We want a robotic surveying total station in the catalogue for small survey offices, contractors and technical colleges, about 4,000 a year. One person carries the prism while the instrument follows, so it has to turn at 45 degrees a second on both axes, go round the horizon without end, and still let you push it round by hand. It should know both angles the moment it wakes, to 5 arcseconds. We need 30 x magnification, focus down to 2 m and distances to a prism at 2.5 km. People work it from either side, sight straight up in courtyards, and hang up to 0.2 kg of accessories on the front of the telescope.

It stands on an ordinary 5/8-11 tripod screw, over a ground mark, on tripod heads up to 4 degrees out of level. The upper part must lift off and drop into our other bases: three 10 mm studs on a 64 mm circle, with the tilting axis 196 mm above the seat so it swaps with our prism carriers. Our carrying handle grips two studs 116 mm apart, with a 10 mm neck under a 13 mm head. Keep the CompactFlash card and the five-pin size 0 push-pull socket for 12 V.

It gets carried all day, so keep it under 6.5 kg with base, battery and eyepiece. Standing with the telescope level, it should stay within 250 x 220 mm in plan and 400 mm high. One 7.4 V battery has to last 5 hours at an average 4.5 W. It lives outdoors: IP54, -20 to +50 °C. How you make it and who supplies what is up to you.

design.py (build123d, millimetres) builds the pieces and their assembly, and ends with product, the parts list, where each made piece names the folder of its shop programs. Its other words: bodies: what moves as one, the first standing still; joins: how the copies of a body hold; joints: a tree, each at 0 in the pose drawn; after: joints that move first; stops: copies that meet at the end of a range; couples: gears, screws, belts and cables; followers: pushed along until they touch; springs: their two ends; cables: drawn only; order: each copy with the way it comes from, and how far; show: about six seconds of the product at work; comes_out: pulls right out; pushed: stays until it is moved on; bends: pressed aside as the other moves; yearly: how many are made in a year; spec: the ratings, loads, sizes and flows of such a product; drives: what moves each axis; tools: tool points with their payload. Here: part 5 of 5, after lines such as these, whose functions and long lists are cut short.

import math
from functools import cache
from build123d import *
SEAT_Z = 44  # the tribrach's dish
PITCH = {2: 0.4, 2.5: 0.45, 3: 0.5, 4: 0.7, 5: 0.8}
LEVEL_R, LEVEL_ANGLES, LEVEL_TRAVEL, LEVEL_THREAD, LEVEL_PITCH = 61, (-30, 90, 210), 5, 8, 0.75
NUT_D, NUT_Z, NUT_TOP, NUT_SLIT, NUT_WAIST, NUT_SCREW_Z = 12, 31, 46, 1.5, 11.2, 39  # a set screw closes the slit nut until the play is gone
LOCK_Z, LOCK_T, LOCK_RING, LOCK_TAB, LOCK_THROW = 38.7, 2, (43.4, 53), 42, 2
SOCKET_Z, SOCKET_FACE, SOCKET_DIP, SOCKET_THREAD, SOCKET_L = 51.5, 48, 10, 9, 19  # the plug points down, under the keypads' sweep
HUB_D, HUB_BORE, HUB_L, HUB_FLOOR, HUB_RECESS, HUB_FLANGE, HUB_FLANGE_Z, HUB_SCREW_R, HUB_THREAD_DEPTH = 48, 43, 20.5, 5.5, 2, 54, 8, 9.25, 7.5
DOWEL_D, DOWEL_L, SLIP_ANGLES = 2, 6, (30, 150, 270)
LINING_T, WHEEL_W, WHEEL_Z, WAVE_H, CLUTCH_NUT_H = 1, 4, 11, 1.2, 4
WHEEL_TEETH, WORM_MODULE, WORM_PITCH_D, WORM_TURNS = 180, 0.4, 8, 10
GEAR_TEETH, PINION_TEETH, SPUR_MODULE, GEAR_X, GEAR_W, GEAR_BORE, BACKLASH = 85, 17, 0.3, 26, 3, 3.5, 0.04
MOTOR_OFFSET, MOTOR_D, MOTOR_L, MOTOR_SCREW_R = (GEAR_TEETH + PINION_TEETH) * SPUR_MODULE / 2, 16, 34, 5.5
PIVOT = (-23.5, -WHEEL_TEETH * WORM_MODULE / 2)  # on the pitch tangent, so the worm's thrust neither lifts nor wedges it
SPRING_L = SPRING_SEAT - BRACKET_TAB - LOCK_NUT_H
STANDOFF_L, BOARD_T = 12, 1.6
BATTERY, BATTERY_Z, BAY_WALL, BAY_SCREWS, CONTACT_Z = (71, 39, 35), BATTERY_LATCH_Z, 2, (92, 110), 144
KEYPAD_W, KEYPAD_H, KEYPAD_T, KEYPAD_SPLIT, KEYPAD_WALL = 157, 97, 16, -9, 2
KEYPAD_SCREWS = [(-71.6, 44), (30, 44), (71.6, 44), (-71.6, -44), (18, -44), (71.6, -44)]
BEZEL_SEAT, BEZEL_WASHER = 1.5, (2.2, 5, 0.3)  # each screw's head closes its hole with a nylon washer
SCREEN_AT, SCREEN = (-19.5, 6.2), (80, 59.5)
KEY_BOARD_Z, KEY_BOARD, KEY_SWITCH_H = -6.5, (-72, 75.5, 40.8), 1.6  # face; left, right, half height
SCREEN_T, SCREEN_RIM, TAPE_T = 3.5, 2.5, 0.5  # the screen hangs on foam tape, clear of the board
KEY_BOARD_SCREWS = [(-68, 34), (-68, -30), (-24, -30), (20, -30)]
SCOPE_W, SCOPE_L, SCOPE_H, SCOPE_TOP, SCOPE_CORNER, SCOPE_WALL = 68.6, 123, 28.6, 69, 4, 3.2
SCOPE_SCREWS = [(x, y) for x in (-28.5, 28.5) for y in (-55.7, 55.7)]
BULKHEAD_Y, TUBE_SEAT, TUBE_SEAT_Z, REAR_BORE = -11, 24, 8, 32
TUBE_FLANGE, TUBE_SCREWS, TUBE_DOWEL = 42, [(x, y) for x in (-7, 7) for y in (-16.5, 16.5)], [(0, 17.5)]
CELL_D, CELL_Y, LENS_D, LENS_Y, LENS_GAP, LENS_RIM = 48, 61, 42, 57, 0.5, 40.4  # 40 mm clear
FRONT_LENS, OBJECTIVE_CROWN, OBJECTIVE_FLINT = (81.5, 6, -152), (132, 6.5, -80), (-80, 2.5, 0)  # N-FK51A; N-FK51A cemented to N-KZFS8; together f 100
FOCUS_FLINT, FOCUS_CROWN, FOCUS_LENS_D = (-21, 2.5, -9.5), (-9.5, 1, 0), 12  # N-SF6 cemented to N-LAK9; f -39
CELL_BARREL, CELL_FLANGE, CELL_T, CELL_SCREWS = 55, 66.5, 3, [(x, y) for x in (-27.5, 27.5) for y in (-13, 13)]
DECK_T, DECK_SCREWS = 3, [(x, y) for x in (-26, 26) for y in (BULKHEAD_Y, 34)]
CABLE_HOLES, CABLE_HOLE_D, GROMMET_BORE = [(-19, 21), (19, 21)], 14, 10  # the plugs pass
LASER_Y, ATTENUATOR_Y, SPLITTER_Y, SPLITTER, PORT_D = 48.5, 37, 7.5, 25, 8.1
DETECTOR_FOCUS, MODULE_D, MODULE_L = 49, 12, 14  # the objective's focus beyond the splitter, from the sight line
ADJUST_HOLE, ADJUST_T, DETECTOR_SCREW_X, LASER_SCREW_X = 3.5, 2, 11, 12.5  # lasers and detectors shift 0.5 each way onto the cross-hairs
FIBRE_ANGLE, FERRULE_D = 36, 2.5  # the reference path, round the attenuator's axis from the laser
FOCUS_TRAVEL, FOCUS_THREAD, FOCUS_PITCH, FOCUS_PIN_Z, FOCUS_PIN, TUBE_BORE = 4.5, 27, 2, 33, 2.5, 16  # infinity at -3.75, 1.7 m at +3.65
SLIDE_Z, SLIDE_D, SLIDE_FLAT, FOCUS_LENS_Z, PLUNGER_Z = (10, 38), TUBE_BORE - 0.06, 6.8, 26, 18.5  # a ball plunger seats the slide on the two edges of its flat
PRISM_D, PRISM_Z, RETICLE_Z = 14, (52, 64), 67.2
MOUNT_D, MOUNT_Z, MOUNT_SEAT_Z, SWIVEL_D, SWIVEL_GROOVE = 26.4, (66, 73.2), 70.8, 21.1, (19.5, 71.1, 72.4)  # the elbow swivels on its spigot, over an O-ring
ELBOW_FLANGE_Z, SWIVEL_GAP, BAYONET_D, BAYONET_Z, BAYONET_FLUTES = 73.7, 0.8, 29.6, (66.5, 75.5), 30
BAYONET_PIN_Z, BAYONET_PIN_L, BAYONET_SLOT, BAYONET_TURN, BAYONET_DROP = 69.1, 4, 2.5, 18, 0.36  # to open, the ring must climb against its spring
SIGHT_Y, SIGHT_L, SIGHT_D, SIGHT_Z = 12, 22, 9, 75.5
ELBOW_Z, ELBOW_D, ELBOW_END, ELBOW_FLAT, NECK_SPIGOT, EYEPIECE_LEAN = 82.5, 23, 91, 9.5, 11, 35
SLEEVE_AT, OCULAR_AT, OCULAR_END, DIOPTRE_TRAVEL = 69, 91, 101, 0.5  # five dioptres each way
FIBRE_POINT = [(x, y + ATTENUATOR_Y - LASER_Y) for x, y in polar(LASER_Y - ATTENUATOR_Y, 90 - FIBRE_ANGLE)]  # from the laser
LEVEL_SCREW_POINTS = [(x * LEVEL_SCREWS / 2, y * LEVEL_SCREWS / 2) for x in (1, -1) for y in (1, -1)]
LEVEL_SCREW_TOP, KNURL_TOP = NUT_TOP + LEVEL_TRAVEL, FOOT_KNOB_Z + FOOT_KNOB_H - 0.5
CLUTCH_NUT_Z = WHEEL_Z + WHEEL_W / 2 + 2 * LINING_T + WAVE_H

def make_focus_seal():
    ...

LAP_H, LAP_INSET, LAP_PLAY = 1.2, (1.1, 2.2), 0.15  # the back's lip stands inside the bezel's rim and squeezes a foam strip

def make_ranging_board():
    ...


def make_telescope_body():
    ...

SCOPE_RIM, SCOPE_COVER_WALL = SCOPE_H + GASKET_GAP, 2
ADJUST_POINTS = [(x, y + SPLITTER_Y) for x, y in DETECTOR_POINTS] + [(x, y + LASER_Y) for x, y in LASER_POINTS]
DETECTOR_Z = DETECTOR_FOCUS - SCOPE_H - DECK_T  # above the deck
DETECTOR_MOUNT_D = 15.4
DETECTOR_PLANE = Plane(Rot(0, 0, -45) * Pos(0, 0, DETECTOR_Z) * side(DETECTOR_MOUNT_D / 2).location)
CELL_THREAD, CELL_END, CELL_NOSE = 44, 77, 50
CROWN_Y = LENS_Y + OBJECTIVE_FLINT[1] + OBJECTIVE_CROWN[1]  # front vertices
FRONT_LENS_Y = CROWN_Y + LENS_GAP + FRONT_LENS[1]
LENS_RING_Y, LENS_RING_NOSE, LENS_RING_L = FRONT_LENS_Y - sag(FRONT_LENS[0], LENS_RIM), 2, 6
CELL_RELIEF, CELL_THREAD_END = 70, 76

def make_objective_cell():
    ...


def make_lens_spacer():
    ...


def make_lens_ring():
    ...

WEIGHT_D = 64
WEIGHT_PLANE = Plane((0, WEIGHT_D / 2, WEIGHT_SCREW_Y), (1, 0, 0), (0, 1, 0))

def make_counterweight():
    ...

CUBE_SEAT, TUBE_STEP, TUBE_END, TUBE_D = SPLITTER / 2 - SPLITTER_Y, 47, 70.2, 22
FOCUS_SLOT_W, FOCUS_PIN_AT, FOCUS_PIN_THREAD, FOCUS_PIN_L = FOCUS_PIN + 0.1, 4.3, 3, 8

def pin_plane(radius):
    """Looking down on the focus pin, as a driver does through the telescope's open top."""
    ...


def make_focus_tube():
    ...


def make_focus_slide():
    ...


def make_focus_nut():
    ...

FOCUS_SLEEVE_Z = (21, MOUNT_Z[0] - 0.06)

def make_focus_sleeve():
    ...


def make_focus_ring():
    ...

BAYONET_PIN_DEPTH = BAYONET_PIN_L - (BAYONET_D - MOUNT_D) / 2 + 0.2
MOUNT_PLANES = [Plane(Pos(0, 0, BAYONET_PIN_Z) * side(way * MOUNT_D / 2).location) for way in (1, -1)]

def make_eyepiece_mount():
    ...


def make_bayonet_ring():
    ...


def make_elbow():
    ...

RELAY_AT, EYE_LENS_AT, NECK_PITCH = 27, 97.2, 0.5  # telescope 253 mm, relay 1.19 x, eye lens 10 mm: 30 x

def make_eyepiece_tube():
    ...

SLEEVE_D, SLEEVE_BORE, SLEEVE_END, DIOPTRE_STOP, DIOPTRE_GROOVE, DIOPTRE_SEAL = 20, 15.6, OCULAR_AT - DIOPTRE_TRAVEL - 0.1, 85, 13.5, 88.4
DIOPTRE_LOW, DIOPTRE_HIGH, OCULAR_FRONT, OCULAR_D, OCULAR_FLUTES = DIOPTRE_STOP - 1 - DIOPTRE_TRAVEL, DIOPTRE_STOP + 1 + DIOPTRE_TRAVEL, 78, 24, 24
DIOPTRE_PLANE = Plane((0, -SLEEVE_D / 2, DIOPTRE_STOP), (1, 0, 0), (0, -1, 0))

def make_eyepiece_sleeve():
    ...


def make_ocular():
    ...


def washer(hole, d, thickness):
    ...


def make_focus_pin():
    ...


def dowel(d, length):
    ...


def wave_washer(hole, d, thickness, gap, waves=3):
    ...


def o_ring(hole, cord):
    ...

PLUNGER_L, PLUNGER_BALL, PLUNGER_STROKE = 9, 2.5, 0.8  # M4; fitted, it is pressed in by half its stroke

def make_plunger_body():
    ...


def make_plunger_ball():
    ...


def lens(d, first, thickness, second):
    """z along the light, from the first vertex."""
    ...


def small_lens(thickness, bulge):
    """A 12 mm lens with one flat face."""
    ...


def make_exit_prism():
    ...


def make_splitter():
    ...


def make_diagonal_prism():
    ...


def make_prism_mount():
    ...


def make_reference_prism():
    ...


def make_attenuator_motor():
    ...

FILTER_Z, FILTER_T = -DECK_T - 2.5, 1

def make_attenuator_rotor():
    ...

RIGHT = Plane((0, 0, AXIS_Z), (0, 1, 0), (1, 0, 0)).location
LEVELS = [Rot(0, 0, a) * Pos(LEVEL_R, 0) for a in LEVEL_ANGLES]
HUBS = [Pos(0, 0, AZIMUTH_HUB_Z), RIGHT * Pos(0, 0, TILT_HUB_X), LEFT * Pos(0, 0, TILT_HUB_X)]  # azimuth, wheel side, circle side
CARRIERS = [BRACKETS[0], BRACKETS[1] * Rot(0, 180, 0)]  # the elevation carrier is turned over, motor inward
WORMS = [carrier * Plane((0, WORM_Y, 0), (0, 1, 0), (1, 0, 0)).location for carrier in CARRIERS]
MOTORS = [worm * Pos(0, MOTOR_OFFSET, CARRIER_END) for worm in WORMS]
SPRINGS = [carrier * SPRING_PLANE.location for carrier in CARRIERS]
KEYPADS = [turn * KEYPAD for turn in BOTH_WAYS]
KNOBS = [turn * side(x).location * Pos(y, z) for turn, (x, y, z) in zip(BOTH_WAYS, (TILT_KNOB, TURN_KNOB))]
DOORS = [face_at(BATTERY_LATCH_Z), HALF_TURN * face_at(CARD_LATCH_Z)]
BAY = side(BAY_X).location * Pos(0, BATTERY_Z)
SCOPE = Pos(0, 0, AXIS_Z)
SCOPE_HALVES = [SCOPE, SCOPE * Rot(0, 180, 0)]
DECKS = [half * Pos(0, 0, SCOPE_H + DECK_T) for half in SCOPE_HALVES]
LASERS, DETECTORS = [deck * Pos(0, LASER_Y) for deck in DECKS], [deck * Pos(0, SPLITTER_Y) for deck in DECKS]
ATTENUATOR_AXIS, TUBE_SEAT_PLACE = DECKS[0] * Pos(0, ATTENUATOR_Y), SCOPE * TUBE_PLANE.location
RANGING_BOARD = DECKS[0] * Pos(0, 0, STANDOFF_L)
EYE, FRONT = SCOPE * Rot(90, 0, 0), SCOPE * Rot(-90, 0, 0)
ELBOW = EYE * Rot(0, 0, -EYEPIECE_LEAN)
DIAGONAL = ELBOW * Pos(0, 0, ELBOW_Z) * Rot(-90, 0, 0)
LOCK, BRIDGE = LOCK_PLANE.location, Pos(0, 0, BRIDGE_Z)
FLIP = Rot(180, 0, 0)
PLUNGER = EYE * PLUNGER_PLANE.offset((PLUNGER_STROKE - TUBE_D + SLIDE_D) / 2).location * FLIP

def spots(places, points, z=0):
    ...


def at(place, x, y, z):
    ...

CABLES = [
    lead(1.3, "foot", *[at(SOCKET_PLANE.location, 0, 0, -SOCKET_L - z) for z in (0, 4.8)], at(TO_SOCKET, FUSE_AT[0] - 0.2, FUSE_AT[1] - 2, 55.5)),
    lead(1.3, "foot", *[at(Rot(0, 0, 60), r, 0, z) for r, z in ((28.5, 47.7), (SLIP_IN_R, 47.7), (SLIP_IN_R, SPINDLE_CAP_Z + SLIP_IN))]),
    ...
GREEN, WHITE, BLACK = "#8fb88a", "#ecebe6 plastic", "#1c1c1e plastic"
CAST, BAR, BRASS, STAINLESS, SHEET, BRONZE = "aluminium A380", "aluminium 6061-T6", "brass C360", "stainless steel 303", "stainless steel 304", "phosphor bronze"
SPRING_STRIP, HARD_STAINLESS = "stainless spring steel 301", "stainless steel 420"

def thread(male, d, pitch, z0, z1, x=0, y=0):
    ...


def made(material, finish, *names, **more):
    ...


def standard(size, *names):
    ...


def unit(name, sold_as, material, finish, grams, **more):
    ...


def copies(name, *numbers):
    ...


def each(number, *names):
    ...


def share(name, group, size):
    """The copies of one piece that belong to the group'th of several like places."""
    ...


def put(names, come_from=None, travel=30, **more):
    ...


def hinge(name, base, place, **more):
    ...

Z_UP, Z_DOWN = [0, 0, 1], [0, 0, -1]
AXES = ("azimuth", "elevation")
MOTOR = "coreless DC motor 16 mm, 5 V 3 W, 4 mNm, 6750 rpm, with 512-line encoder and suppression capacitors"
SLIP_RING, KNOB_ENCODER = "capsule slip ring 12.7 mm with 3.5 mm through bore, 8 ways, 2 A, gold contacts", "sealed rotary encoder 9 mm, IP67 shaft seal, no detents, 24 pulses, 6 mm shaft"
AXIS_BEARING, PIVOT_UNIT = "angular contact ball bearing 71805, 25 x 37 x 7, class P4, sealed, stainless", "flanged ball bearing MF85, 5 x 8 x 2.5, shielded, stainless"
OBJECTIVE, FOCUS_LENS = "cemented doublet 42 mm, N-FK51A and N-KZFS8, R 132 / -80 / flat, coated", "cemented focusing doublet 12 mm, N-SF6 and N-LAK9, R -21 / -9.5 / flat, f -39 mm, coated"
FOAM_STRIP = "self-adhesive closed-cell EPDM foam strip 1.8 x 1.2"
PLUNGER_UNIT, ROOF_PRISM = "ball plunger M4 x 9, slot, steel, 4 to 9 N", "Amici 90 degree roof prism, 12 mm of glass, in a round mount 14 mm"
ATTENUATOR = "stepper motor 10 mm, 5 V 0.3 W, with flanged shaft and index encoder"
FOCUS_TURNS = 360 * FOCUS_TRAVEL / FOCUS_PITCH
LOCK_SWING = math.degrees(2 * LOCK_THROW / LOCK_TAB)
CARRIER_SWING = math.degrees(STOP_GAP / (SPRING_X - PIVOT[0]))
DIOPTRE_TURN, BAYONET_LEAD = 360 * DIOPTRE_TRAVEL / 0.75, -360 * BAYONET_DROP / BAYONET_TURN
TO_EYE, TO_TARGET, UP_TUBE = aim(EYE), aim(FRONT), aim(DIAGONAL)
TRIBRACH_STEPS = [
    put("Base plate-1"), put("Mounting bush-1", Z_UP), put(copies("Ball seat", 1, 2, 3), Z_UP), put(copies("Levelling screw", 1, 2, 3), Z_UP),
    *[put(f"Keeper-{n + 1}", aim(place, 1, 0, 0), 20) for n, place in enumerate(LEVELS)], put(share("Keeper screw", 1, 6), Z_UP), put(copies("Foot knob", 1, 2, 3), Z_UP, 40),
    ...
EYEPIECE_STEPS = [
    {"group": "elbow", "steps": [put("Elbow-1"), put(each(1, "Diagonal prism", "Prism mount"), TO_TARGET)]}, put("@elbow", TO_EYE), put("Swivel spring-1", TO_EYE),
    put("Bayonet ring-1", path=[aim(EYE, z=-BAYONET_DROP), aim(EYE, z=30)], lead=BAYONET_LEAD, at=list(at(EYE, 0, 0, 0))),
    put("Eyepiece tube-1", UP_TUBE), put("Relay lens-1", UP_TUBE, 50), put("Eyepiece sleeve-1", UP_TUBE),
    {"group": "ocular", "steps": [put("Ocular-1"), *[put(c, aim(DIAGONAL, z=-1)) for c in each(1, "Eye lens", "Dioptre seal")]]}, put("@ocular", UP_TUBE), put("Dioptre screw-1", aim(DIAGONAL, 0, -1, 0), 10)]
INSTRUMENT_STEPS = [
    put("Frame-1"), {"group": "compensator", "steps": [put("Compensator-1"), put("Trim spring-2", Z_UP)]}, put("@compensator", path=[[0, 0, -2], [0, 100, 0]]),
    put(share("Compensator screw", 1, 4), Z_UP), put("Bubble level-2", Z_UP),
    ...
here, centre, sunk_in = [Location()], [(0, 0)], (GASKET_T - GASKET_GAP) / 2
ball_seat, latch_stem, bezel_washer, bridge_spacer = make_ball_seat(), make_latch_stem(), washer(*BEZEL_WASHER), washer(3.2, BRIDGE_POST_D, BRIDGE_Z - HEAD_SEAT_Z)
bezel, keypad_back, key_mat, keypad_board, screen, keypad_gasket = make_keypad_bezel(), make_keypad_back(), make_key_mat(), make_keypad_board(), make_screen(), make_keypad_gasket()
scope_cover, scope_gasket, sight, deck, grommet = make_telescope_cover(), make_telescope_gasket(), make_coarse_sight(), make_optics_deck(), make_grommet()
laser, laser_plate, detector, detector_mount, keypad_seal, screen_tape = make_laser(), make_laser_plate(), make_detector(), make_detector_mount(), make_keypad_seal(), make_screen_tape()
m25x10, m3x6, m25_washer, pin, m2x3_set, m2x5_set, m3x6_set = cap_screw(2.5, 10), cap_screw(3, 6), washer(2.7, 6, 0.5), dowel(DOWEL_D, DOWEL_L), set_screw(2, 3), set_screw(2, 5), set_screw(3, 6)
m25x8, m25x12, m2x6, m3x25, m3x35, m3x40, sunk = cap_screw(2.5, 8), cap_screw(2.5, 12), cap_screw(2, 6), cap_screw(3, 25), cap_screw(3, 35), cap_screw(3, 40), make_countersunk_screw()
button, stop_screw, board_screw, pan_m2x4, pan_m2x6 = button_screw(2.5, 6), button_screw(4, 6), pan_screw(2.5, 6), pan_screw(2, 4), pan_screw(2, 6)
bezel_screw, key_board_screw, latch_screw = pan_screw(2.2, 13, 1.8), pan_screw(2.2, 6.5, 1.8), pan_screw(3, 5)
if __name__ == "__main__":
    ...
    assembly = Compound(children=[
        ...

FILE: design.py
        *[p * FLIP * key_board_screw for p in spots(KEYPADS, KEY_BOARD_SCREWS, KEY_BOARD_Z - BOARD_T)],  # Keypad board screw
        *[p * screen_tape for p in spots(KEYPADS, [SCREEN_AT], -KEYPAD_WALL)],  # Screen tape
        *[p * screen for p in spots(KEYPADS, [SCREEN_AT], -KEYPAD_WALL - TAPE_T)],  # Touch screen
        *[p * keypad_seal for p in spots(KEYPADS, centre, KEYPAD_SPLIT + LAP_H)],  # Keypad seal
        *[p * key_mat for p in KEYPADS],  # Key mat
        *[p * bezel for p in KEYPADS],  # Keypad bezel
        *[p * bezel_washer for p in spots(KEYPADS, KEYPAD_SCREWS, -BEZEL_SEAT - BEZEL_WASHER[2])],  # Bezel washer
        *[p * bezel_screw for p in spots(KEYPADS, KEYPAD_SCREWS, -BEZEL_SEAT)],  # Bezel screw
        SCOPE * make_telescope_body(),  # Telescope body-1
        EYE * make_focus_tube(),  # Focus tube-1
        *[p * m25x8 for p in spots([TUBE_SEAT_PLACE], TUBE_SCREWS, TUBE_SEAT_Z - CUBE_SEAT)],  # Tube screw
        TUBE_SEAT_PLACE * Pos(*TUBE_DOWEL[0], -DOWEL_L / 2) * pin,  # Tube dowel-1
        PLUNGER * make_plunger_body(),  # Plunger body-1
        PLUNGER * Pos(0, 0, -PLUNGER_STROKE / 2) * make_plunger_ball(),  # Plunger ball-1
        SCOPE * Pos(0, SPLITTER_Y) * make_splitter(),  # Beam splitter-1
        EYE * make_focus_slide(),  # Focus slide-1
        EYE * Pos(0, 0, FOCUS_LENS_Z - FOCUS_CROWN[1] - FOCUS_FLINT[1]) * lens(FOCUS_LENS_D, *FOCUS_FLINT),  # Focus lens flint-1
        EYE * Pos(0, 0, FOCUS_LENS_Z - FOCUS_CROWN[1]) * lens(FOCUS_LENS_D, *FOCUS_CROWN),  # Focus lens-1
        EYE * make_focus_nut(),  # Focus nut-1
        EYE * pin_plane(FOCUS_PIN_AT).location * make_focus_pin(),  # Focus pin-1
        EYE * make_focus_sleeve(),  # Focus sleeve-1
        EYE * Pos(0, 0, SCOPE_L / 2 - 0.3) * make_focus_seal(),  # Focus seal-1
        EYE * make_focus_ring(),  # Focus ring-1
        EYE * Pos(0, 0, PRISM_Z[0]) * dowel(PRISM_D - 0.06, PRISM_Z[1] - PRISM_Z[0]),  # Erecting prism-1
        EYE * Pos(0, 0, RETICLE_Z) * dowel(11.94, 2),  # Reticle-1
        EYE * make_eyepiece_mount(),  # Eyepiece mount-1
        *[EYE * plane.offset(0.2 - BAYONET_PIN_DEPTH).location * dowel(DOWEL_D, BAYONET_PIN_L) for plane in MOUNT_PLANES],  # Bayonet pin
        EYE * Pos(0, 0, sum(SWIVEL_GROOVE[1:]) / 2) * o_ring(SWIVEL_GROOVE[0], 1),  # Swivel seal-1
        EYE * Pos(0, 0, ELBOW_FLANGE_Z) * wave_washer(ELBOW_D + 0.3, MOUNT_D - 0.1, 0.3, SWIVEL_GAP, 4),  # Swivel spring-1
        EYE * Rot(0, 0, -BAYONET_TURN / 2) * make_bayonet_ring(),  # Bayonet ring-1
        FRONT * make_objective_cell(),  # Objective cell-1
        *[p * m25x8 for p in spots([FRONT], CELL_SCREWS, CELL_Y + CELL_T)],  # Cell screw
        EYE * Pos(0, 0, -LENS_Y - OBJECTIVE_FLINT[1]) * lens(LENS_D, *OBJECTIVE_FLINT),  # Objective-1
        EYE * Pos(0, 0, -CROWN_Y) * lens(LENS_D, *OBJECTIVE_CROWN),  # Objective crown-1
        FRONT * make_lens_spacer(),  # Lens spacer-1
        EYE * Pos(0, 0, -FRONT_LENS_Y) * lens(LENS_D, *FRONT_LENS),  # Front lens-1
        FRONT * Pos(0, 0, LENS_Y) * FLIP * make_exit_prism(),  # Exit prism-1
        FRONT * Pos(0, 0, LENS_RING_Y) * make_lens_ring(),  # Lens ring-1
        FRONT * make_counterweight(),  # Counterweight-1
        FRONT * WEIGHT_PLANE.offset(6 + (CELL_NOSE - WEIGHT_D) / 2).location * m3x6_set,  # Counterweight screw-1
        *[p * deck for p in spots(DECKS, centre, -DECK_T)],  # Optics deck
        *[p * grommet for p in spots(DECKS[:1], CABLE_HOLES) + spots(DECKS[1:], CABLE_HOLES[:1])],  # Grommet
        *[p * m25x8 for p in spots(DECKS[1:], DECK_SCREWS)],  # Deck screw
        *[p * laser_plate for p in LASERS],  # Laser plate
        *[p * detector_mount for p in DETECTORS],  # Detector mount
        *[p * m25_washer for p in spots(DECKS, ADJUST_POINTS, ADJUST_T)],  # Adjusting washer
        *[p * board_screw for p in spots(DECKS, ADJUST_POINTS, ADJUST_T + 0.5)],  # Adjusting screw
        *[p * DETECTOR_PLANE.offset(3 + (MODULE_D - 0.03 - DETECTOR_MOUNT_D) / 2).location * m2x3_set for p in DETECTORS],  # Detector screw
        LASERS[0] * Pos(0, 0, ADJUST_T) * laser,  # Ranging laser-1
        DETECTORS[0] * Pos(0, 0, DETECTOR_Z) * detector,  # Range receiver-1
        LASERS[0] * Pos(*FIBRE_POINT[0]) * dowel(FERRULE_D, 8),  # Reference fibre-1
        ATTENUATOR_AXIS * make_attenuator_motor(),  # Attenuator motor-1
        ATTENUATOR_AXIS * make_attenuator_rotor(),  # Attenuator rotor-1
        ATTENUATOR_AXIS * Pos(0, 0, FILTER_Z) * washer(1.56, 28, FILTER_T),  # Attenuator disc-1
        ATTENUATOR_AXIS * Pos(0, 0, FILTER_Z) * Rot(0, 0, 180 - FIBRE_ANGLE / 2) * make_reference_prism(),  # Reference prism-1
        LASERS[1] * Pos(0, 0, ADJUST_T) * laser,  # Aiming laser-1
        DETECTORS[1] * Pos(0, 0, DETECTOR_Z) * detector,  # Aiming camera-1

        RANGING_BOARD * make_ranging_board(),  # Ranging board-1
        *[p * scope_gasket for p in spots(SCOPE_HALVES, centre, SCOPE_H - sunk_in)],  # Telescope gasket
        *[p * scope_cover for p in SCOPE_HALVES],  # Telescope cover
        *[p * m25x8 for p in spots(SCOPE_HALVES, SCOPE_SCREWS, SCOPE_RIM + SCOPE_COVER_WALL)],  # Telescope cover screw
        *[p * Pos(0, SIGHT_Y, SIGHT_Z) * Rot(90, 0, 0) * sight for p in SCOPE_HALVES],  # Coarse sight
        ELBOW * make_elbow(),  # Elbow-1
        ELBOW * Pos(0, 0, ELBOW_Z) * make_diagonal_prism(),  # Diagonal prism-1
        ELBOW * Pos(0, 0, ELBOW_Z) * make_prism_mount(),  # Prism mount-1
        DIAGONAL * make_eyepiece_tube(),  # Eyepiece tube-1
        DIAGONAL * Pos(0, 0, RELAY_AT) * small_lens(3, 1.5),  # Relay lens-1
        DIAGONAL * make_eyepiece_sleeve(),  # Eyepiece sleeve-1
        DIAGONAL * make_ocular(),  # Ocular-1
        DIAGONAL * Pos(0, 0, EYE_LENS_AT) * FLIP * small_lens(5, 2.5),  # Eye lens-1
        DIAGONAL * Pos(0, 0, DIOPTRE_SEAL) * o_ring(14, 1),  # Dioptre seal-1
        DIAGONAL * DIOPTRE_PLANE.offset(3.15 + (DIOPTRE_GROOVE - SLEEVE_D) / 2).location * m2x3_set,  # Dioptre screw-1
    ])

product = {
    "name": "Robotic surveying total station",
    "yearly": 4000,
    "pieces": {
        **made(CAST, GREEN + " paint", "Base plate", "Dish", "Foot", "Turntable", "Frame", "Telescope body"),
        **made(CAST, "aluminium", "Worm carrier"),
        **made("ASA", WHITE, "Battery cover", "Card cover", "Battery door", "Card door"),
        **made("ASA", GREEN + " plastic", "Keypad bezel", "Keypad back", "Telescope cover", "Coarse sight"),
        **made("ASA", BLACK, "Foot knob", "Screw cap", "Lock knob", "Latch knob", "Drive knob", "Focus ring", "Battery bay", "Card well"),
        **made("silicone", "#3a3d44 rubber", "Key mat"),
        **made("foam", "black rubber", "Cover gasket", "Keypad gasket", "Telescope gasket"),
        **made("felt", "dark grey felt", "Focus seal"),
        **made("phenolic laminate", "brown plastic", "Clutch lining"),
        **made(SPRING_STRIP, GREEN + " paint", "Keeper", flexible=True),
        **made(SPRING_STRIP, "stainless steel", "Latch cam", flexible=True),
        **made(SHEET, "stainless steel", "Lock plate", "Lock retainer", "Azimuth bracket", "Elevation bracket", "Pressure plate", "Plummet bridge"),
        **made("aluminium 5052-H32", "black anodised aluminium", "Motor plate", "Optics deck", "Laser plate"),
        **made(BAR, "black anodised aluminium", "Plummet holder", "Detector mount", "Beam tube", "Lens spacer"),
        **made(STAINLESS, "stainless steel", "Mounting bush", "Lock shaft", "Handle stud", "Pivot post", "Pivot collar", "Pinion", "Locating bush", "Floating bush", "Latch stem"),
        **made(HARD_STAINLESS, "stainless steel", "Ball seat"),
        **made(HARD_STAINLESS, "stainless steel", "Levelling screw", threads=[thread(True, LEVEL_THREAD, LEVEL_PITCH, KNURL_TOP + 1.6, LEVEL_SCREW_TOP)]),
        **made(BRASS, "brass", "Levelling nut", threads=[thread(False, LEVEL_THREAD, LEVEL_PITCH, NUT_Z, NUT_TOP)]),
        **made(STAINLESS, "stainless steel", "Stud", threads=[thread(True, 5, 0.8, 1.3, 7.5)]),
        **made(HARD_STAINLESS, "ground steel", "Spindle", "Axis sleeve", "Bearing spacer", "Trunnion", "Worm"),
        **made(BRONZE, "bronze", "Worm wheel"),
        **made(STAINLESS, "stainless steel", "Hub", "Azimuth hub", threads=[thread(True, HUB_D, 1, CLUTCH_NUT_Z - 0.5, HUB_L)]),
        **made(BRASS, "brass", "Clutch nut", threads=[thread(False, HUB_D, 1, 0, CLUTCH_NUT_H)]),
        **made(BRASS, "brass", "Spur gear", "Focus slide"),
        **made("stainless steel 304", "stainless steel", "Mesh spring"),
        **made(BRASS, "brass", "Focus tube", threads=[thread(True, 18, 0.75, MOUNT_Z[0] + 1.3, TUBE_END)]),
        **made(BRASS, "brass", "Focus nut", threads=[thread(True, FOCUS_THREAD, FOCUS_PITCH, FOCUS_PIN_Z - 4, FOCUS_PIN_Z + 4)]),
        **made(BAR, "black anodised aluminium", "Focus sleeve", threads=[thread(False, FOCUS_THREAD, FOCUS_PITCH, FOCUS_SLEEVE_Z[0], TUBE_STEP - 3.5)]),
        **made(BRASS, "black paint", "Eyepiece mount", threads=[thread(False, 18, 0.75, *MOUNT_Z)]),
        **made(BRASS, "black paint", "Bayonet ring"),
        **made(BAR, "black paint", "Objective cell", threads=[thread(False, CELL_THREAD, 0.75, CELL_RELIEF + 1.5, CELL_THREAD_END)]),
        **made(BAR, "black paint", "Lens ring", threads=[thread(True, CELL_THREAD, 0.75, LENS_RING_NOSE, LENS_RING_L)]),
        **made(STAINLESS, "black paint", "Counterweight"),
        **made(BAR, GREEN + " paint", "Elbow", threads=[{**thread(False, NECK_SPIGOT, NECK_PITCH, 0, 0), "from": [0, ELBOW_FLAT, ELBOW_Z], "to": [0, 5, ELBOW_Z]}]),
        **made(BAR, GREEN + " paint", "Eyepiece tube", threads=[thread(True, 15, 0.75, SLEEVE_AT + 1.3, SLEEVE_AT + 6), thread(True, NECK_SPIGOT, NECK_PITCH, 6.2, ELBOW_FLAT - 1.3)]),
        **made(BAR, GREEN + " paint", "Eyepiece sleeve", threads=[thread(False, 15, 0.75, SLEEVE_AT, DIOPTRE_LOW)]),
        **made(BAR, "black paint", "Ocular", threads=[thread(True, 15, 0.75, OCULAR_FRONT, DIOPTRE_LOW)]),
        **made("FR4", "green", "Main board", "Motor board", "Keypad board", "Ranging board"),
        **standard("ISO7380 M2.5x6", "Keeper screw", "Retainer screw", "Bay screw"),
        **standard("ISO7380 M4x6", "Stop screw"),
        **standard("ISO10642 M3x8", "Spindle screw", "Turntable screw", "Compensator screw"),
        **standard("ISO4762 M2.5x12", "Read head screw", "Sleeve screw"),
        **standard("ISO4762 M2.5x8", "Bush screw", "Keypad screw", "Deck screw", "Telescope cover screw", "Tube screw", "Cell screw"),
        **standard("ISO4762 M2.5x10", "Trunnion screw", "Hub screw"),
        **standard("ISO4762 M2x6", "Handle stud screw", "Plummet screw"),
        **standard("ISO4762 M3x6", "Pivot screw"),
        **standard("ISO4762 M3x8", "Bracket screw"),
        **standard("ISO4762 M3x25", "Cover screw"),
        **standard("ISO4762 M3x35", "Long cover screw"),
        **standard("ISO4762 M3x40", "Bridge screw"),
        **standard("ISO7045 M2x4", "Motor screw", "Slip ring screw"),
        **standard("ISO7045 M2x6", "Motor plate screw"),
        **standard("ISO7045 M2.5x6", "Board screw", "Adjusting screw"),
        **standard("TAPPING 2.2x13", "Bezel screw"),
        **standard("TAPPING 2.2x6.5", "Keypad board screw"),
        **standard("ISO7045 M3x5", "Latch screw"),
        **standard("ISO4026 M3x16", "Mesh stop screw"),
        **standard("ISO4026 M3x6", "Counterweight screw", "Nut screw"),
        **standard("ISO4026 M2x5", "Clutch lock screw"),
        **standard("ISO4026 M2x3", "Detector screw", "Dioptre screw"),
        **standard("ISO4032 M3", "Mesh lock nut"),
        **standard("ISO7089 M2.5", "Adjusting washer"),
        **standard("ISO7089 M3", "Latch washer"),
        **standard("ISO7089 M4", "Stop washer"),
        "Latch seal": {"bought": "ORING 8x1.5"}, "Encoder seal": {"bought": "ORING 7x1"}, "Swivel seal": {"bought": "ORING 19.5x1"}, "Dioptre seal": {"bought": "ORING 14x1"},
        "Bezel washer": {"bought": "NYLON M2"},
        **standard("ISO2338 2x6", "Hub dowel", "Tube dowel"),
        **standard("ISO2338 3x10", "Lock pin"),
        **standard("ISO2338 2x4", "Bayonet pin"),
        **standard("BEARING 684", "Worm bearing outer ring", "Worm bearing inner ring"),
        **unit("Axis bearing outer ring", AXIS_BEARING, "stainless steel", "bright steel", 14),
        **unit("Axis bearing inner ring", AXIS_BEARING, "stainless steel", "bright steel", 8),
        **unit("Pivot bearing outer ring", PIVOT_UNIT, "stainless steel", "bright steel", 0.4),
        **unit("Pivot bearing inner ring", PIVOT_UNIT, "stainless steel", "bright steel", 0.22),
        **unit("Pivot washer", "small washer ISO 7092, 3.2 x 6 x 0.5", "stainless steel", "stainless steel", 0.08),
        **unit("Focus pin", "slotted headless screw with shank ISO 2342, M2.5 x 8", "stainless steel", "stainless steel", 0.29, threads=[thread(True, FOCUS_PIN, PITCH[FOCUS_PIN], 0, FOCUS_PIN_THREAD)]),
        **unit("Bridge spacer", "round spacer M3 x 32, plain, outside 5", "stainless steel", "stainless steel", 2.9),
        **unit("Standoff", "hexagon standoff M2.5 x 12, male-female", "brass", "brass", 1.9, threads=[thread(True, 2.5, 0.45, 0, -6), thread(False, 2.5, 0.45, STANDOFF_L, STANDOFF_L - 6)]),
        **unit("Encoder nut", "panel nut M7 x 0.75", "brass", "nickel", 0.8, threads=[thread(False, 7, 0.75, 0, 2)]),
        **unit("Clutch spring", "wave spring washer 48.5 x 54 x 0.4, four waves, 50 N", "spring steel", "bright steel", 1.4, flexible=True),
        **unit("Trim spring", "wave spring washer 25.4 x 35 x 0.4, 80 N", "spring steel", "bright steel", 1.4, flexible=True),
        **unit("Lock washer", "wave spring washer 9.3 x 12.6 x 0.2, 20 N", "stainless steel 301", "stainless steel", 0.09, flexible=True),
        **unit("Clamp spring", "wave spring washer 43.6 x 51 x 0.4, six waves, 150 N", "stainless steel 301", "stainless steel", 1.7, flexible=True),
        **unit("Bearing spring", "wave spring washer 7 x 8.8 x 0.2, for a 9 mm bearing, 20 N", "spring steel", "bright steel", 0.035, flexible=True),
        **unit("Latch spring washer", "wave spring washer 8.4 x 13 x 0.2, 15 N", "stainless steel 301", "stainless steel", 0.12, flexible=True),
        **unit("Axis spring", "wave spring washer 32.4 x 36.6 x 0.5, for a 37 mm bearing, 70 N", "spring steel", "bright steel", 0.9, flexible=True),
        **unit("Swivel spring", "wave spring washer 23.3 x 26.3 x 0.3, four waves, 30 N", "stainless steel 301", "stainless steel", 0.28, flexible=True),
        **unit("Plunger body", PLUNGER_UNIT, "steel", "blackened steel", 0.67, threads=[thread(True, 4, 0.7, 0, -PLUNGER_L)]),
        **unit("Plunger ball", PLUNGER_UNIT, "steel", "bright steel", 0.064),
        **unit("Battery door gasket", FOAM_STRIP, "foam", "black rubber", 0.08),
        **unit("Card door gasket", FOAM_STRIP, "foam", "black rubber", 0.07),
        **unit("Keypad seal", "self-adhesive closed-cell EPDM foam strip 1.2 x 1.2", "foam", "black rubber", 0.11),
        **unit("Bay seal", "self-adhesive closed-cell EPDM foam strip 2.4 x 2.4", "foam", "black rubber", 0.22),
        **unit("Screen tape", "double-sided closed-cell foam tape 2.5 x 0.5", "foam", "black rubber", 0.06),
        **unit("Grommet", "rubber grommet, 10 mm bore, for a 14 mm hole in a 3 mm panel", "rubber EPDM", "black rubber", 0.55),
        **unit("Cable clip", "self-adhesive nylon cable clip, base 8 x 8, for a 1.5 mm lead", "plastic", "white plastic", 0.11),
        **unit("Bubble level", "circular bubble level 18 x 6, 8 arcmin", "glass", "clear glass", 3),
        **unit("Power and data socket", "push-pull panel socket size 0, 5 pins, 12 V 4 A", "brass", "chrome", 6, threads=[thread(True, SOCKET_THREAD, 0.6, 0, -16)]),
        **unit("Inlet fuse", "resettable fuse 1.6 A 16 V, in a sleeve on the lead", "plastic", "black plastic", 0.3),
        **unit("Laser plummet", "laser module 8 mm, 635 nm 1 mW, 5 V 0.1 W", "brass", "brass", 3),
        **unit("Beam window", "plane window 8 x 1, coated", "glass", "clear glass", 0.13),
        **unit("Slip ring body", SLIP_RING, "plastic", "black plastic", 6),
        **unit("Slip ring rotor", SLIP_RING, "plastic", "black plastic", 2),
        **unit("Encoder circle", "absolute encoder glass circle 66 x 48 x 2", "glass", "clear glass", 8),
        **unit("Encoder read head", "absolute optical encoder read head, LED and line sensor, 5 V 0.1 W", "aluminium", "black anodised aluminium", 5),
        **unit("Encoder mirror", "roof mirror in a holder, for an optical circle", "aluminium", "black anodised aluminium", 3),
        **unit("Compensator", "two-axis liquid tilt sensor, 4 arcmin, 5 V 0.1 W", "aluminium", "black anodised aluminium", 55, threads=[thread(False, 3, 0.5, 0, -4, *p) for p in LEVEL_SCREW_POINTS]),
        **unit("Motor stator", MOTOR, "steel", "bright steel", 27, threads=[thread(False, 2, 0.4, 0, -2.7, x) for x in (MOTOR_SCREW_R, -MOTOR_SCREW_R)]),
        **unit("Motor rotor", MOTOR, "copper", "copper", 5),
        **unit("Knob encoder body", KNOB_ENCODER, "zinc steel", "zinc steel", 3, threads=[thread(True, 7, 0.75, 0.5, 7)]),
        **unit("Knob encoder shaft", KNOB_ENCODER, "aluminium", "aluminium", 1),
        **unit("Battery", "lithium-ion battery pack 7.4 V 3.8 Ah, keyed, with protection circuit, thermistor and pull tab", "plastic", "dark grey plastic", 200),
        **unit("Battery contacts", "sprung battery connector, 3 pins, 4 A", "plastic", "black plastic", 2),
        **unit("Touch screen", "3.8 inch colour touch screen module, 320 x 240, with controller, 5 V 0.6 W", "glass", "#8a7f88 plastic", 50),
        **unit("Card socket", "CompactFlash panel socket with guide rails and eject button, on a 20-way flat cable", "plastic", "black plastic", 14),
        **unit("Front lens", "biconvex lens 42 mm, N-FK51A, R 81.5 / -152, coated", "glass", "clear glass", 22),
        **unit("Objective crown", OBJECTIVE, "glass", "clear glass", 22),
        **unit("Objective", OBJECTIVE, "glass", "clear glass", 17),
        **unit("Exit prism", "crossed dichroic prism 6 x 6 x 11.5, 658 nm one way and 785 nm the other", "glass", "clear glass", 1),
        **unit("Beam splitter", "crossed dichroic prism, 25 mm cube, 658 nm one way and 785 nm the other", "glass", "clear glass", 39),
        **unit("Focus lens flint", FOCUS_LENS, "glass", "clear glass", 0.73),
        **unit("Focus lens", FOCUS_LENS, "glass", "clear glass", 0.8),
        **unit("Erecting prism", "Schmidt-Pechan roof prism, 8 mm clear, 37 mm of glass, in a round mount 14 x 12", "glass", "clear glass", 4.6),
        **unit("Reticle", "cross-hair reticle 12 x 2", "glass", "clear glass", 0.6),
        **unit("Diagonal prism", ROOF_PRISM, "glass", "clear glass", 1.1),
        **unit("Prism mount", ROOF_PRISM, "aluminium", "black anodised aluminium", 3.2),
        **unit("Relay lens", "achromatic relay lens 12 mm, f 22 mm", "glass", "clear glass", 1),
        **unit("Eye lens", "cemented eyepiece lens 12 mm, f 10 mm", "glass", "clear glass", 2),
        **unit("Ranging laser", "bare laser diode with monitor photodiode in a 10 mm collimator, 658 nm 4 mW, 2.4 V 45 mA, on a coaxial lead", "brass", "brass", 7),
        **unit("Aiming laser", "focusable laser module 10 mm, 785 nm 0.5 mW, class 1, 5 V 0.2 W", "brass", "brass", 7),
        **unit("Range receiver", "avalanche photodiode receiver module 12 mm, with mixer and fibre port, 5 V 0.2 W", "steel", "tin", 6),
        **unit("Aiming camera", "CMOS camera module 12 mm without lens, with band-pass filter, 5 V 0.3 W", "aluminium", "black anodised aluminium", 4),
        **unit("Attenuator motor", ATTENUATOR, "steel", "bright steel", 4),
        **unit("Attenuator rotor", ATTENUATOR, "steel", "bright steel", 0.33),
        **unit("Attenuator disc", "graded density filter disc 28 x 1", "glass", "clear glass", 1.5),
        **unit("Reference prism", "right-angle prism, hypotenuse 10.5 x 4", "glass", "clear glass", 0.28),
        **unit("Reference fibre", "optical fibre lead 1 mm, with 2.5 mm ferrule", "stainless steel", "stainless steel", 0.3),
    },
    "bodies": {
        "base": each(1, "Base plate", "Mounting bush") + share("Ball seat", 1, 3) + share("Keeper", 1, 3) + share("Keeper screw", 1, 6),
        **{f"level screw {n}": each(n, "Levelling screw", "Foot knob", "Stop washer", "Stop screw") for n in (1, 2, 3)},
        "foot": each(1, "Dish", "Bubble level", "Lock retainer", "Lock washer", "Clamp spring", "Foot", "Power and data socket", "Inlet fuse", "Beam tube", "Beam window", "Spindle", "Bearing spacer", "Azimuth hub",
                     "Hub dowel", "Encoder circle", "Slip ring body", "Worm wheel", "Pressure plate", "Clutch spring", "Clutch nut", "Clutch lock screw") + share("Clutch lining", 1, 2) + share("Axis bearing inner ring", 1, 2)
                + [c for name in ("Levelling nut", "Nut screw", "Screw cap", "Retainer screw", "Stud", "Spindle screw", "Hub screw", "Slip ring screw") for c in share(name, 1, 3)],
        "lock knob": each(1, "Lock shaft", "Lock pin", "Lock knob"),
        "lock plate": ["Lock plate-1"],
        "battery": ["Battery-1"],
        "alidade": each(1, "Frame", "Turntable", "Axis sleeve", "Axis spring", "Plummet bridge", "Plummet holder", "Laser plummet", "Compensator", "Locating bush", "Floating bush", "Azimuth bracket", "Elevation bracket", "Motor board", "Main board", "Card well", "Card socket",
                        "Battery bay", "Bay seal", "Battery contacts", "Battery cover", "Card cover", "Battery door gasket", "Card door gasket", "Cable clip") + ["Bubble level-2"] + copies("Bearing spring", 3, 4)
                   + [c for count, names in {
                       2: ("Slip ring rotor", "Bridge spacer", "Bridge screw", "Trim spring", "Encoder seal", "Pivot post", "Pivot collar", "Pivot washer", "Pivot screw", "Mesh spring", "Mesh lock nut", "Mesh stop screw", "Handle stud", "Bay screw", "Cover gasket",
                           "Knob encoder body", "Encoder nut", "Keypad gasket", "Keypad back", "Keypad seal", "Keypad board", "Screen tape", "Touch screen", "Key mat", "Keypad bezel"),
                       3: ("Plummet screw",),
                       4: ("Axis bearing outer ring", "Pivot bearing inner ring", "Sleeve screw", "Turntable screw", "Bracket screw", "Encoder read head", "Encoder mirror", "Compensator screw", "Handle stud screw", "Long cover screw"), 6: ("Cover screw",),
                       8: ("Read head screw", "Bush screw", "Keypad screw", "Keypad board screw", "Standoff", "Board screw"), 12: ("Bezel washer", "Bezel screw")}.items() for name in names for c in share(name, 1, count)],
        **{f"{axis} carrier": each(n, "Worm carrier", "Bearing spring", "Motor plate", "Motor stator") + [c for name in ("Worm bearing outer ring", "Pivot bearing outer ring", "Motor plate screw", "Motor screw") for c in share(name, n, 2)] for n, axis in enumerate(AXES, 1)},
        **{f"{axis} worm": each(n, "Worm", "Spur gear") + share("Worm bearing inner ring", n, 2) for n, axis in enumerate(AXES, 1)},
        **{f"{axis} rotor": each(n, "Motor rotor", "Pinion") for n, axis in enumerate(AXES, 1)},
        **{name: each(n, "Knob encoder shaft", "Drive knob") for n, name in enumerate(("elevation knob", "azimuth knob"), 1)},
        **{f"{name} door": [f"{name.title()} door-1", *each(n, "Latch seal", "Latch spring washer")] for n, name in enumerate(("battery", "card"), 1)},
        **{f"{name} latch": each(n, "Latch knob", "Latch stem", "Latch cam", "Latch washer", "Latch screw") for n, name in enumerate(("battery", "card"), 1)},
        "telescope": each(1, "Telescope body", "Focus tube", "Tube dowel", "Plunger body", "Plunger ball", "Focus seal", "Beam splitter", "Erecting prism", "Reticle", "Eyepiece mount", "Swivel seal", "Objective cell",
                          "Objective", "Objective crown", "Lens spacer", "Front lens", "Exit prism", "Lens ring", "Counterweight", "Counterweight screw", "Ranging laser", "Range receiver", "Reference fibre", "Attenuator motor", "Aiming laser", "Aiming camera", "Ranging board")
                     + each(2, "Encoder circle", "Slip ring body", "Worm wheel", "Pressure plate", "Clutch spring", "Clutch nut", "Clutch lock screw") + copies("Hub dowel", 2, 3)
                     + copies("Hub screw", *range(4, 10)) + share("Slip ring screw", 2, 3) + share("Clutch lining", 2, 2) + share("Axis bearing inner ring", 2, 2) + share("Standoff", 3, 4) + share("Board screw", 3, 4)
                     + [c for count, names in {
                         2: ("Trunnion", "Hub", "Bayonet pin", "Optics deck", "Laser plate", "Detector mount", "Detector screw", "Telescope gasket", "Telescope cover", "Coarse sight"), 3: ("Grommet",),
                         4: ("Deck screw", "Tube screw", "Cell screw"), 8: ("Trunnion screw", "Adjusting washer", "Adjusting screw", "Telescope cover screw")}.items() for name in names for c in share(name, 1, count)],
        "focus ring": each(1, "Focus sleeve", "Focus ring"),
        "focus slide": each(1, "Focus slide", "Focus lens", "Focus lens flint", "Focus nut", "Focus pin"),
        "attenuator": each(1, "Attenuator rotor", "Attenuator disc", "Reference prism"),
        "bayonet ring": each(1, "Bayonet ring", "Swivel spring"),
        "eyepiece": each(1, "Elbow", "Diagonal prism", "Prism mount", "Eyepiece tube", "Relay lens", "Eyepiece sleeve", "Dioptre screw"),
        "dioptre ring": each(1, "Ocular", "Eye lens", "Dioptre seal"),
    },
    # Screws in metal, the eyepiece's mount and its neck are set with thread-locker, which also seals the screws that pass a wall
    # Bubble levels and reticle are aligned and then bonded
    "joins": [
        *[[*each(1, a, b), "press"] for a, b in (("Mounting bush", "Base plate"), ("Lock pin", "Lock shaft"), ("Lock knob", "Lock shaft"), ("Tube dowel", "Telescope body"), ("Focus ring", "Focus sleeve"))],
        *[[f"Hub dowel-{n}", shaft, "press"] for n, shaft in enumerate(("Spindle-1", "Trunnion-1", "Trunnion-2"), 1)],
        *[[f"Bayonet pin-{n}", "Eyepiece mount-1", "press"] for n in (1, 2)],
        *[[*each(n, "Latch knob", "Latch stem"), "overmould"] for n in (1, 2)],
        *[[f"Foot knob-{n}", f"Levelling screw-{n}", "press"] for n in (1, 2, 3)],
        *[[f"{name}-{n}", seat, "glue"] for name, seat in (("Screw cap", "Dish-1"), ("Ball seat", "Base plate-1")) for n in (1, 2, 3)],
        *[[ring, f"{seat}-{n}", "glue"] for n in (1, 2) for which, seat in (("inner", "Pivot post"), ("outer", "Worm carrier")) for ring in share(f"Pivot bearing {which} ring", n, 2)],
        *[[f"Cover gasket-{n}", f"{name} cover-1", "glue"] for n, name in enumerate(("Battery", "Card"), 1)],
        *[[*each(n, a, b), "press"] for n in (1, 2) for a, b in (("Spur gear", "Worm"), ("Drive knob", "Knob encoder shaft"))],
        *[[f"Pivot post-{n}", f"{axis.title()} bracket-1", "press"] for n, axis in enumerate(AXES, 1)],
        *[[*each(1, a, b), "glue"] for a, b in (("Bubble level", "Dish"), ("Inlet fuse", "Foot"), ("Laser plummet", "Plummet holder"), ("Encoder circle", "Azimuth hub"), ("Battery contacts", "Battery bay"),
                                                ("Beam tube", "Foot"), ("Beam window", "Beam tube"), ("Bay seal", "Battery bay"), ("Cable clip", "Frame"),
                                                ("Card well", "Card cover"), ("Card socket", "Card well"), ("Beam splitter", "Focus tube"), ("Erecting prism", "Focus tube"), ("Reticle", "Focus tube"),
                                                ("Focus lens", "Focus slide"), ("Focus seal", "Telescope body"), ("Exit prism", "Objective"), ("Ranging laser", "Laser plate"), ("Reference fibre", "Laser plate"),
                                                ("Attenuator motor", "Optics deck"), ("Prism mount", "Elbow"), ("Objective", "Objective cell"), ("Relay lens", "Eyepiece tube"), ("Eye lens", "Ocular"),
                                                ("Attenuator disc", "Attenuator rotor"), ("Reference prism", "Attenuator disc"))],
        ["Encoder circle-2", "Hub-2", "glue"], ["Bubble level-2", "Frame-1", "glue"], ["Aiming laser-1", "Laser plate-2", "glue"],
        *[[*each(n, a, b), "glue"] for n in (1, 2) for a, b in (("Coarse sight", "Telescope cover"), ("Screen tape", "Keypad bezel"), ("Touch screen", "Screen tape"), ("Keypad seal", "Keypad back"), ("Pinion", "Motor rotor"))],
        *[[*each(1, f"{name} door gasket", f"{name} cover"), "glue"] for name in ("Battery", "Card")],
    ],
    "joints": [
        *[hinge(f"level screw {n}", "base", place) for n, place in enumerate(LEVELS, 1)],
        {"name": "level", "type": "slide", "on": "base", "moves": "foot", "at": [0, 0, SEAT_Z], "axis": Z_UP, "range": [-LEVEL_TRAVEL, LEVEL_TRAVEL]},
        hinge("lock knob", "foot", LOCK, range=[-180, 0], holds_by=["Lock washer-1", "Lock knob-1"]),
        hinge("lock plate", "foot", Pos(0, 0, LOCK_Z), range=[-LOCK_SWING, 0]),
        {**hinge("azimuth", "foot", HUBS[0]), "moves": "alidade"},
        {**hinge("elevation", "alidade", RIGHT), "moves": "telescope"},  # endless; while the diagonal eyepiece is on, the controller stops it at the zenith
        *[joint for n, axis in enumerate(AXES) for joint in (
            hinge(f"{axis} carrier", "alidade", CARRIERS[n] * Pos(*PIVOT), range=[-CARRIER_SWING, 0]), hinge(f"{axis} worm", f"{axis} carrier", WORMS[n]), hinge(f"{axis} rotor", f"{axis} carrier", MOTORS[n]))],
        *[hinge(name, "alidade", place) for name, place in zip(("elevation knob", "azimuth knob"), KNOBS)],  # each turns only an encoder
        *[joint for n, name in enumerate(("battery", "card")) for joint in (
            {**hinge(f"{name} door", "alidade", DOORS[n]), "type": "slide", "range": [0, 60], "comes_out": True, "after": {f"{name} latch": 90}},
            hinge(f"{name} latch", f"{name} door", DOORS[n], range=[0, 90], holds_by=each(n + 1, "Latch spring washer", "Latch cam")))],
        {**hinge("battery", "alidade", BAY), "type": "slide", "range": [0, BATTERY[2]], "comes_out": True, "after": {"battery door": 60}},
        hinge("focus ring", "telescope", EYE, range=[-FOCUS_TURNS, FOCUS_TURNS]),
        {**hinge("focus slide", "telescope", EYE), "type": "slide", "range": [-FOCUS_TRAVEL, FOCUS_TRAVEL]},
        hinge("attenuator", "telescope", ATTENUATOR_AXIS),  # at 180 degrees the reference path is measured
        {**hinge("bayonet ring", "telescope", EYE, holds_by=["Bayonet ring-1", "Bayonet pin-1"]), "type": "screw", "pitch": BAYONET_LEAD, "range": [0, BAYONET_TURN]},
        hinge("eyepiece", "telescope", EYE, holds_by=["Swivel spring-1", "Elbow-1"]),
        {**hinge("dioptre ring", "eyepiece", DIAGONAL, holds_by=["Dioptre seal-1", "Eyepiece sleeve-1"]), "type": "screw", "pitch": 0.75, "range": [-DIOPTRE_TURN, DIOPTRE_TURN]},
    ],
    "stops": [
        {"joint": "level", "at": -LEVEL_TRAVEL, "between": ["Levelling nut-1", "Foot knob-1"]},
        {"joint": "level", "at": LEVEL_TRAVEL, "between": ["Levelling nut-1", "Stop washer-1"]},
        *[{"joint": "focus slide", "at": end, "between": ["Focus pin-1", "Focus tube-1"]} for end in (-FOCUS_TRAVEL, FOCUS_TRAVEL)],
        *[{"joint": "dioptre ring", "at": end, "between": ["Ocular-1", "Dioptre screw-1"]} for end in (-DIOPTRE_TURN, DIOPTRE_TURN)],
        *[{"joint": "lock knob", "at": end, "between": ["Lock knob-1", "Dish-1"]} for end in (-180, 0)],
        {"joint": "bayonet ring", "at": 0, "between": ["Bayonet ring-1", "Bayonet pin-1"]},
        *[{"joint": f"{name} latch", "at": end, "between": [f"Latch knob-{n}", f"{name.title()} door-1"]} for n, name in enumerate(("battery", "card"), 1) for end in (0, 90)],
        *[{"joint": f"{axis} carrier", "at": -CARRIER_SWING, "between": each(n, "Worm carrier", "Mesh stop screw")} for n, axis in enumerate(AXES, 1)],
    ],
    "couples": [
        *[{"follows": f"level screw {n}", "drive": "level", "ratio": -360 / LEVEL_PITCH, "between": each(n, "Levelling screw", "Levelling nut")} for n in (2, 3)],
        {"follows": "level", "drive": "level screw 1", "ratio": -LEVEL_PITCH / 360, "between": each(1, "Levelling nut", "Levelling screw")},
        *[couple for n, axis in enumerate(AXES, 1) for couple in (
            {"follows": f"{axis} worm", "drive": axis, "ratio": WHEEL_TEETH, "between": each(n, "Worm", "Worm wheel")},
            {"follows": f"{axis} rotor", "drive": f"{axis} worm", "ratio": -GEAR_TEETH / PINION_TEETH, "between": each(n, "Pinion", "Spur gear")})],
        {"follows": "focus slide", "drive": "focus ring", "ratio": -FOCUS_PITCH / 360, "between": ["Focus nut-1", "Focus sleeve-1"]},
    ],
    "followers": [{"joint": "lock plate", "between": ["Lock plate-1", "Lock pin-1"], "pushed": True}],
    "bends": [*[each(n, "Keeper", "Levelling screw") for n in (1, 2, 3)], ["Latch cam-1", "Battery cover-1"], ["Latch cam-2", "Card cover-1"]],
    "springs": [{"copy": f"Mesh spring-{n + 1}", "from": [f"{axis} carrier", list(at(SPRINGS[n], 0, 0, 0))], "to": ["alidade", list(at(SPRINGS[n], 0, 0, SPRING_L))]} for n, axis in enumerate(AXES)],
    # Worms and gears run in PTFE instrument grease, friction 0.1. The worm's flanks carry 7.7 N / sin 20 = 23 N, idle or at 0.55 N m: 9 mNm of friction and 3 mNm of work
    # at the worm, 2.5 mNm of the motor's 4. The clutch (50 N on two linings of 25.6 mm mean radius, friction 0.23) slips at 0.6.
    "drives": [*[{"joint": axis, "by": each(n, "Motor stator", "Motor rotor"), "rated": 0.55, "peak": 0.6, "speed": 45} for n, axis in enumerate(AXES, 1)],
               {"joint": "attenuator", "by": each(1, "Attenuator motor", "Attenuator rotor"), "rated": 0.0003, "peak": 0.0005, "speed": 720}],
    "tools": [{"on": "Objective cell-1", "at": list(at(FRONT, 0, 0, CELL_END)), "payload_kg": 0.2}],  # an attachment on the objective, estimated
    "cables": CABLES,
    "order": [*TRIBRACH_STEPS, {"group": "instrument", "steps": INSTRUMENT_STEPS}, put("@instrument", Z_UP, 20),  # the lock knob is turned open for this step and shut after it
              put("Counterweight-1", TO_TARGET), put("Counterweight screw-1", Z_DOWN, 10), *EYEPIECE_STEPS],
    "show": [{"move": {"azimuth": 45, "elevation": 30, "azimuth knob": 360, "elevation knob": 360}, "seconds": 1}, {"move": {"focus ring": 400, "attenuator": 180}, "seconds": 0.8},
             {"move": {"azimuth": -15, "elevation": -20}, "seconds": 1.4}, {"move": {"azimuth": 165, "elevation": -160}, "seconds": 4}],
    "spec": {"grams": 5750, "size": [226, 203, None], "volts": 7.4, "watts": 4.5, "run_hours": 5, "ip": 54, "use": "outdoor", "celsius": [-20, 50], "mates": [["Mounting bush-1", "5/8-11"]]},
}
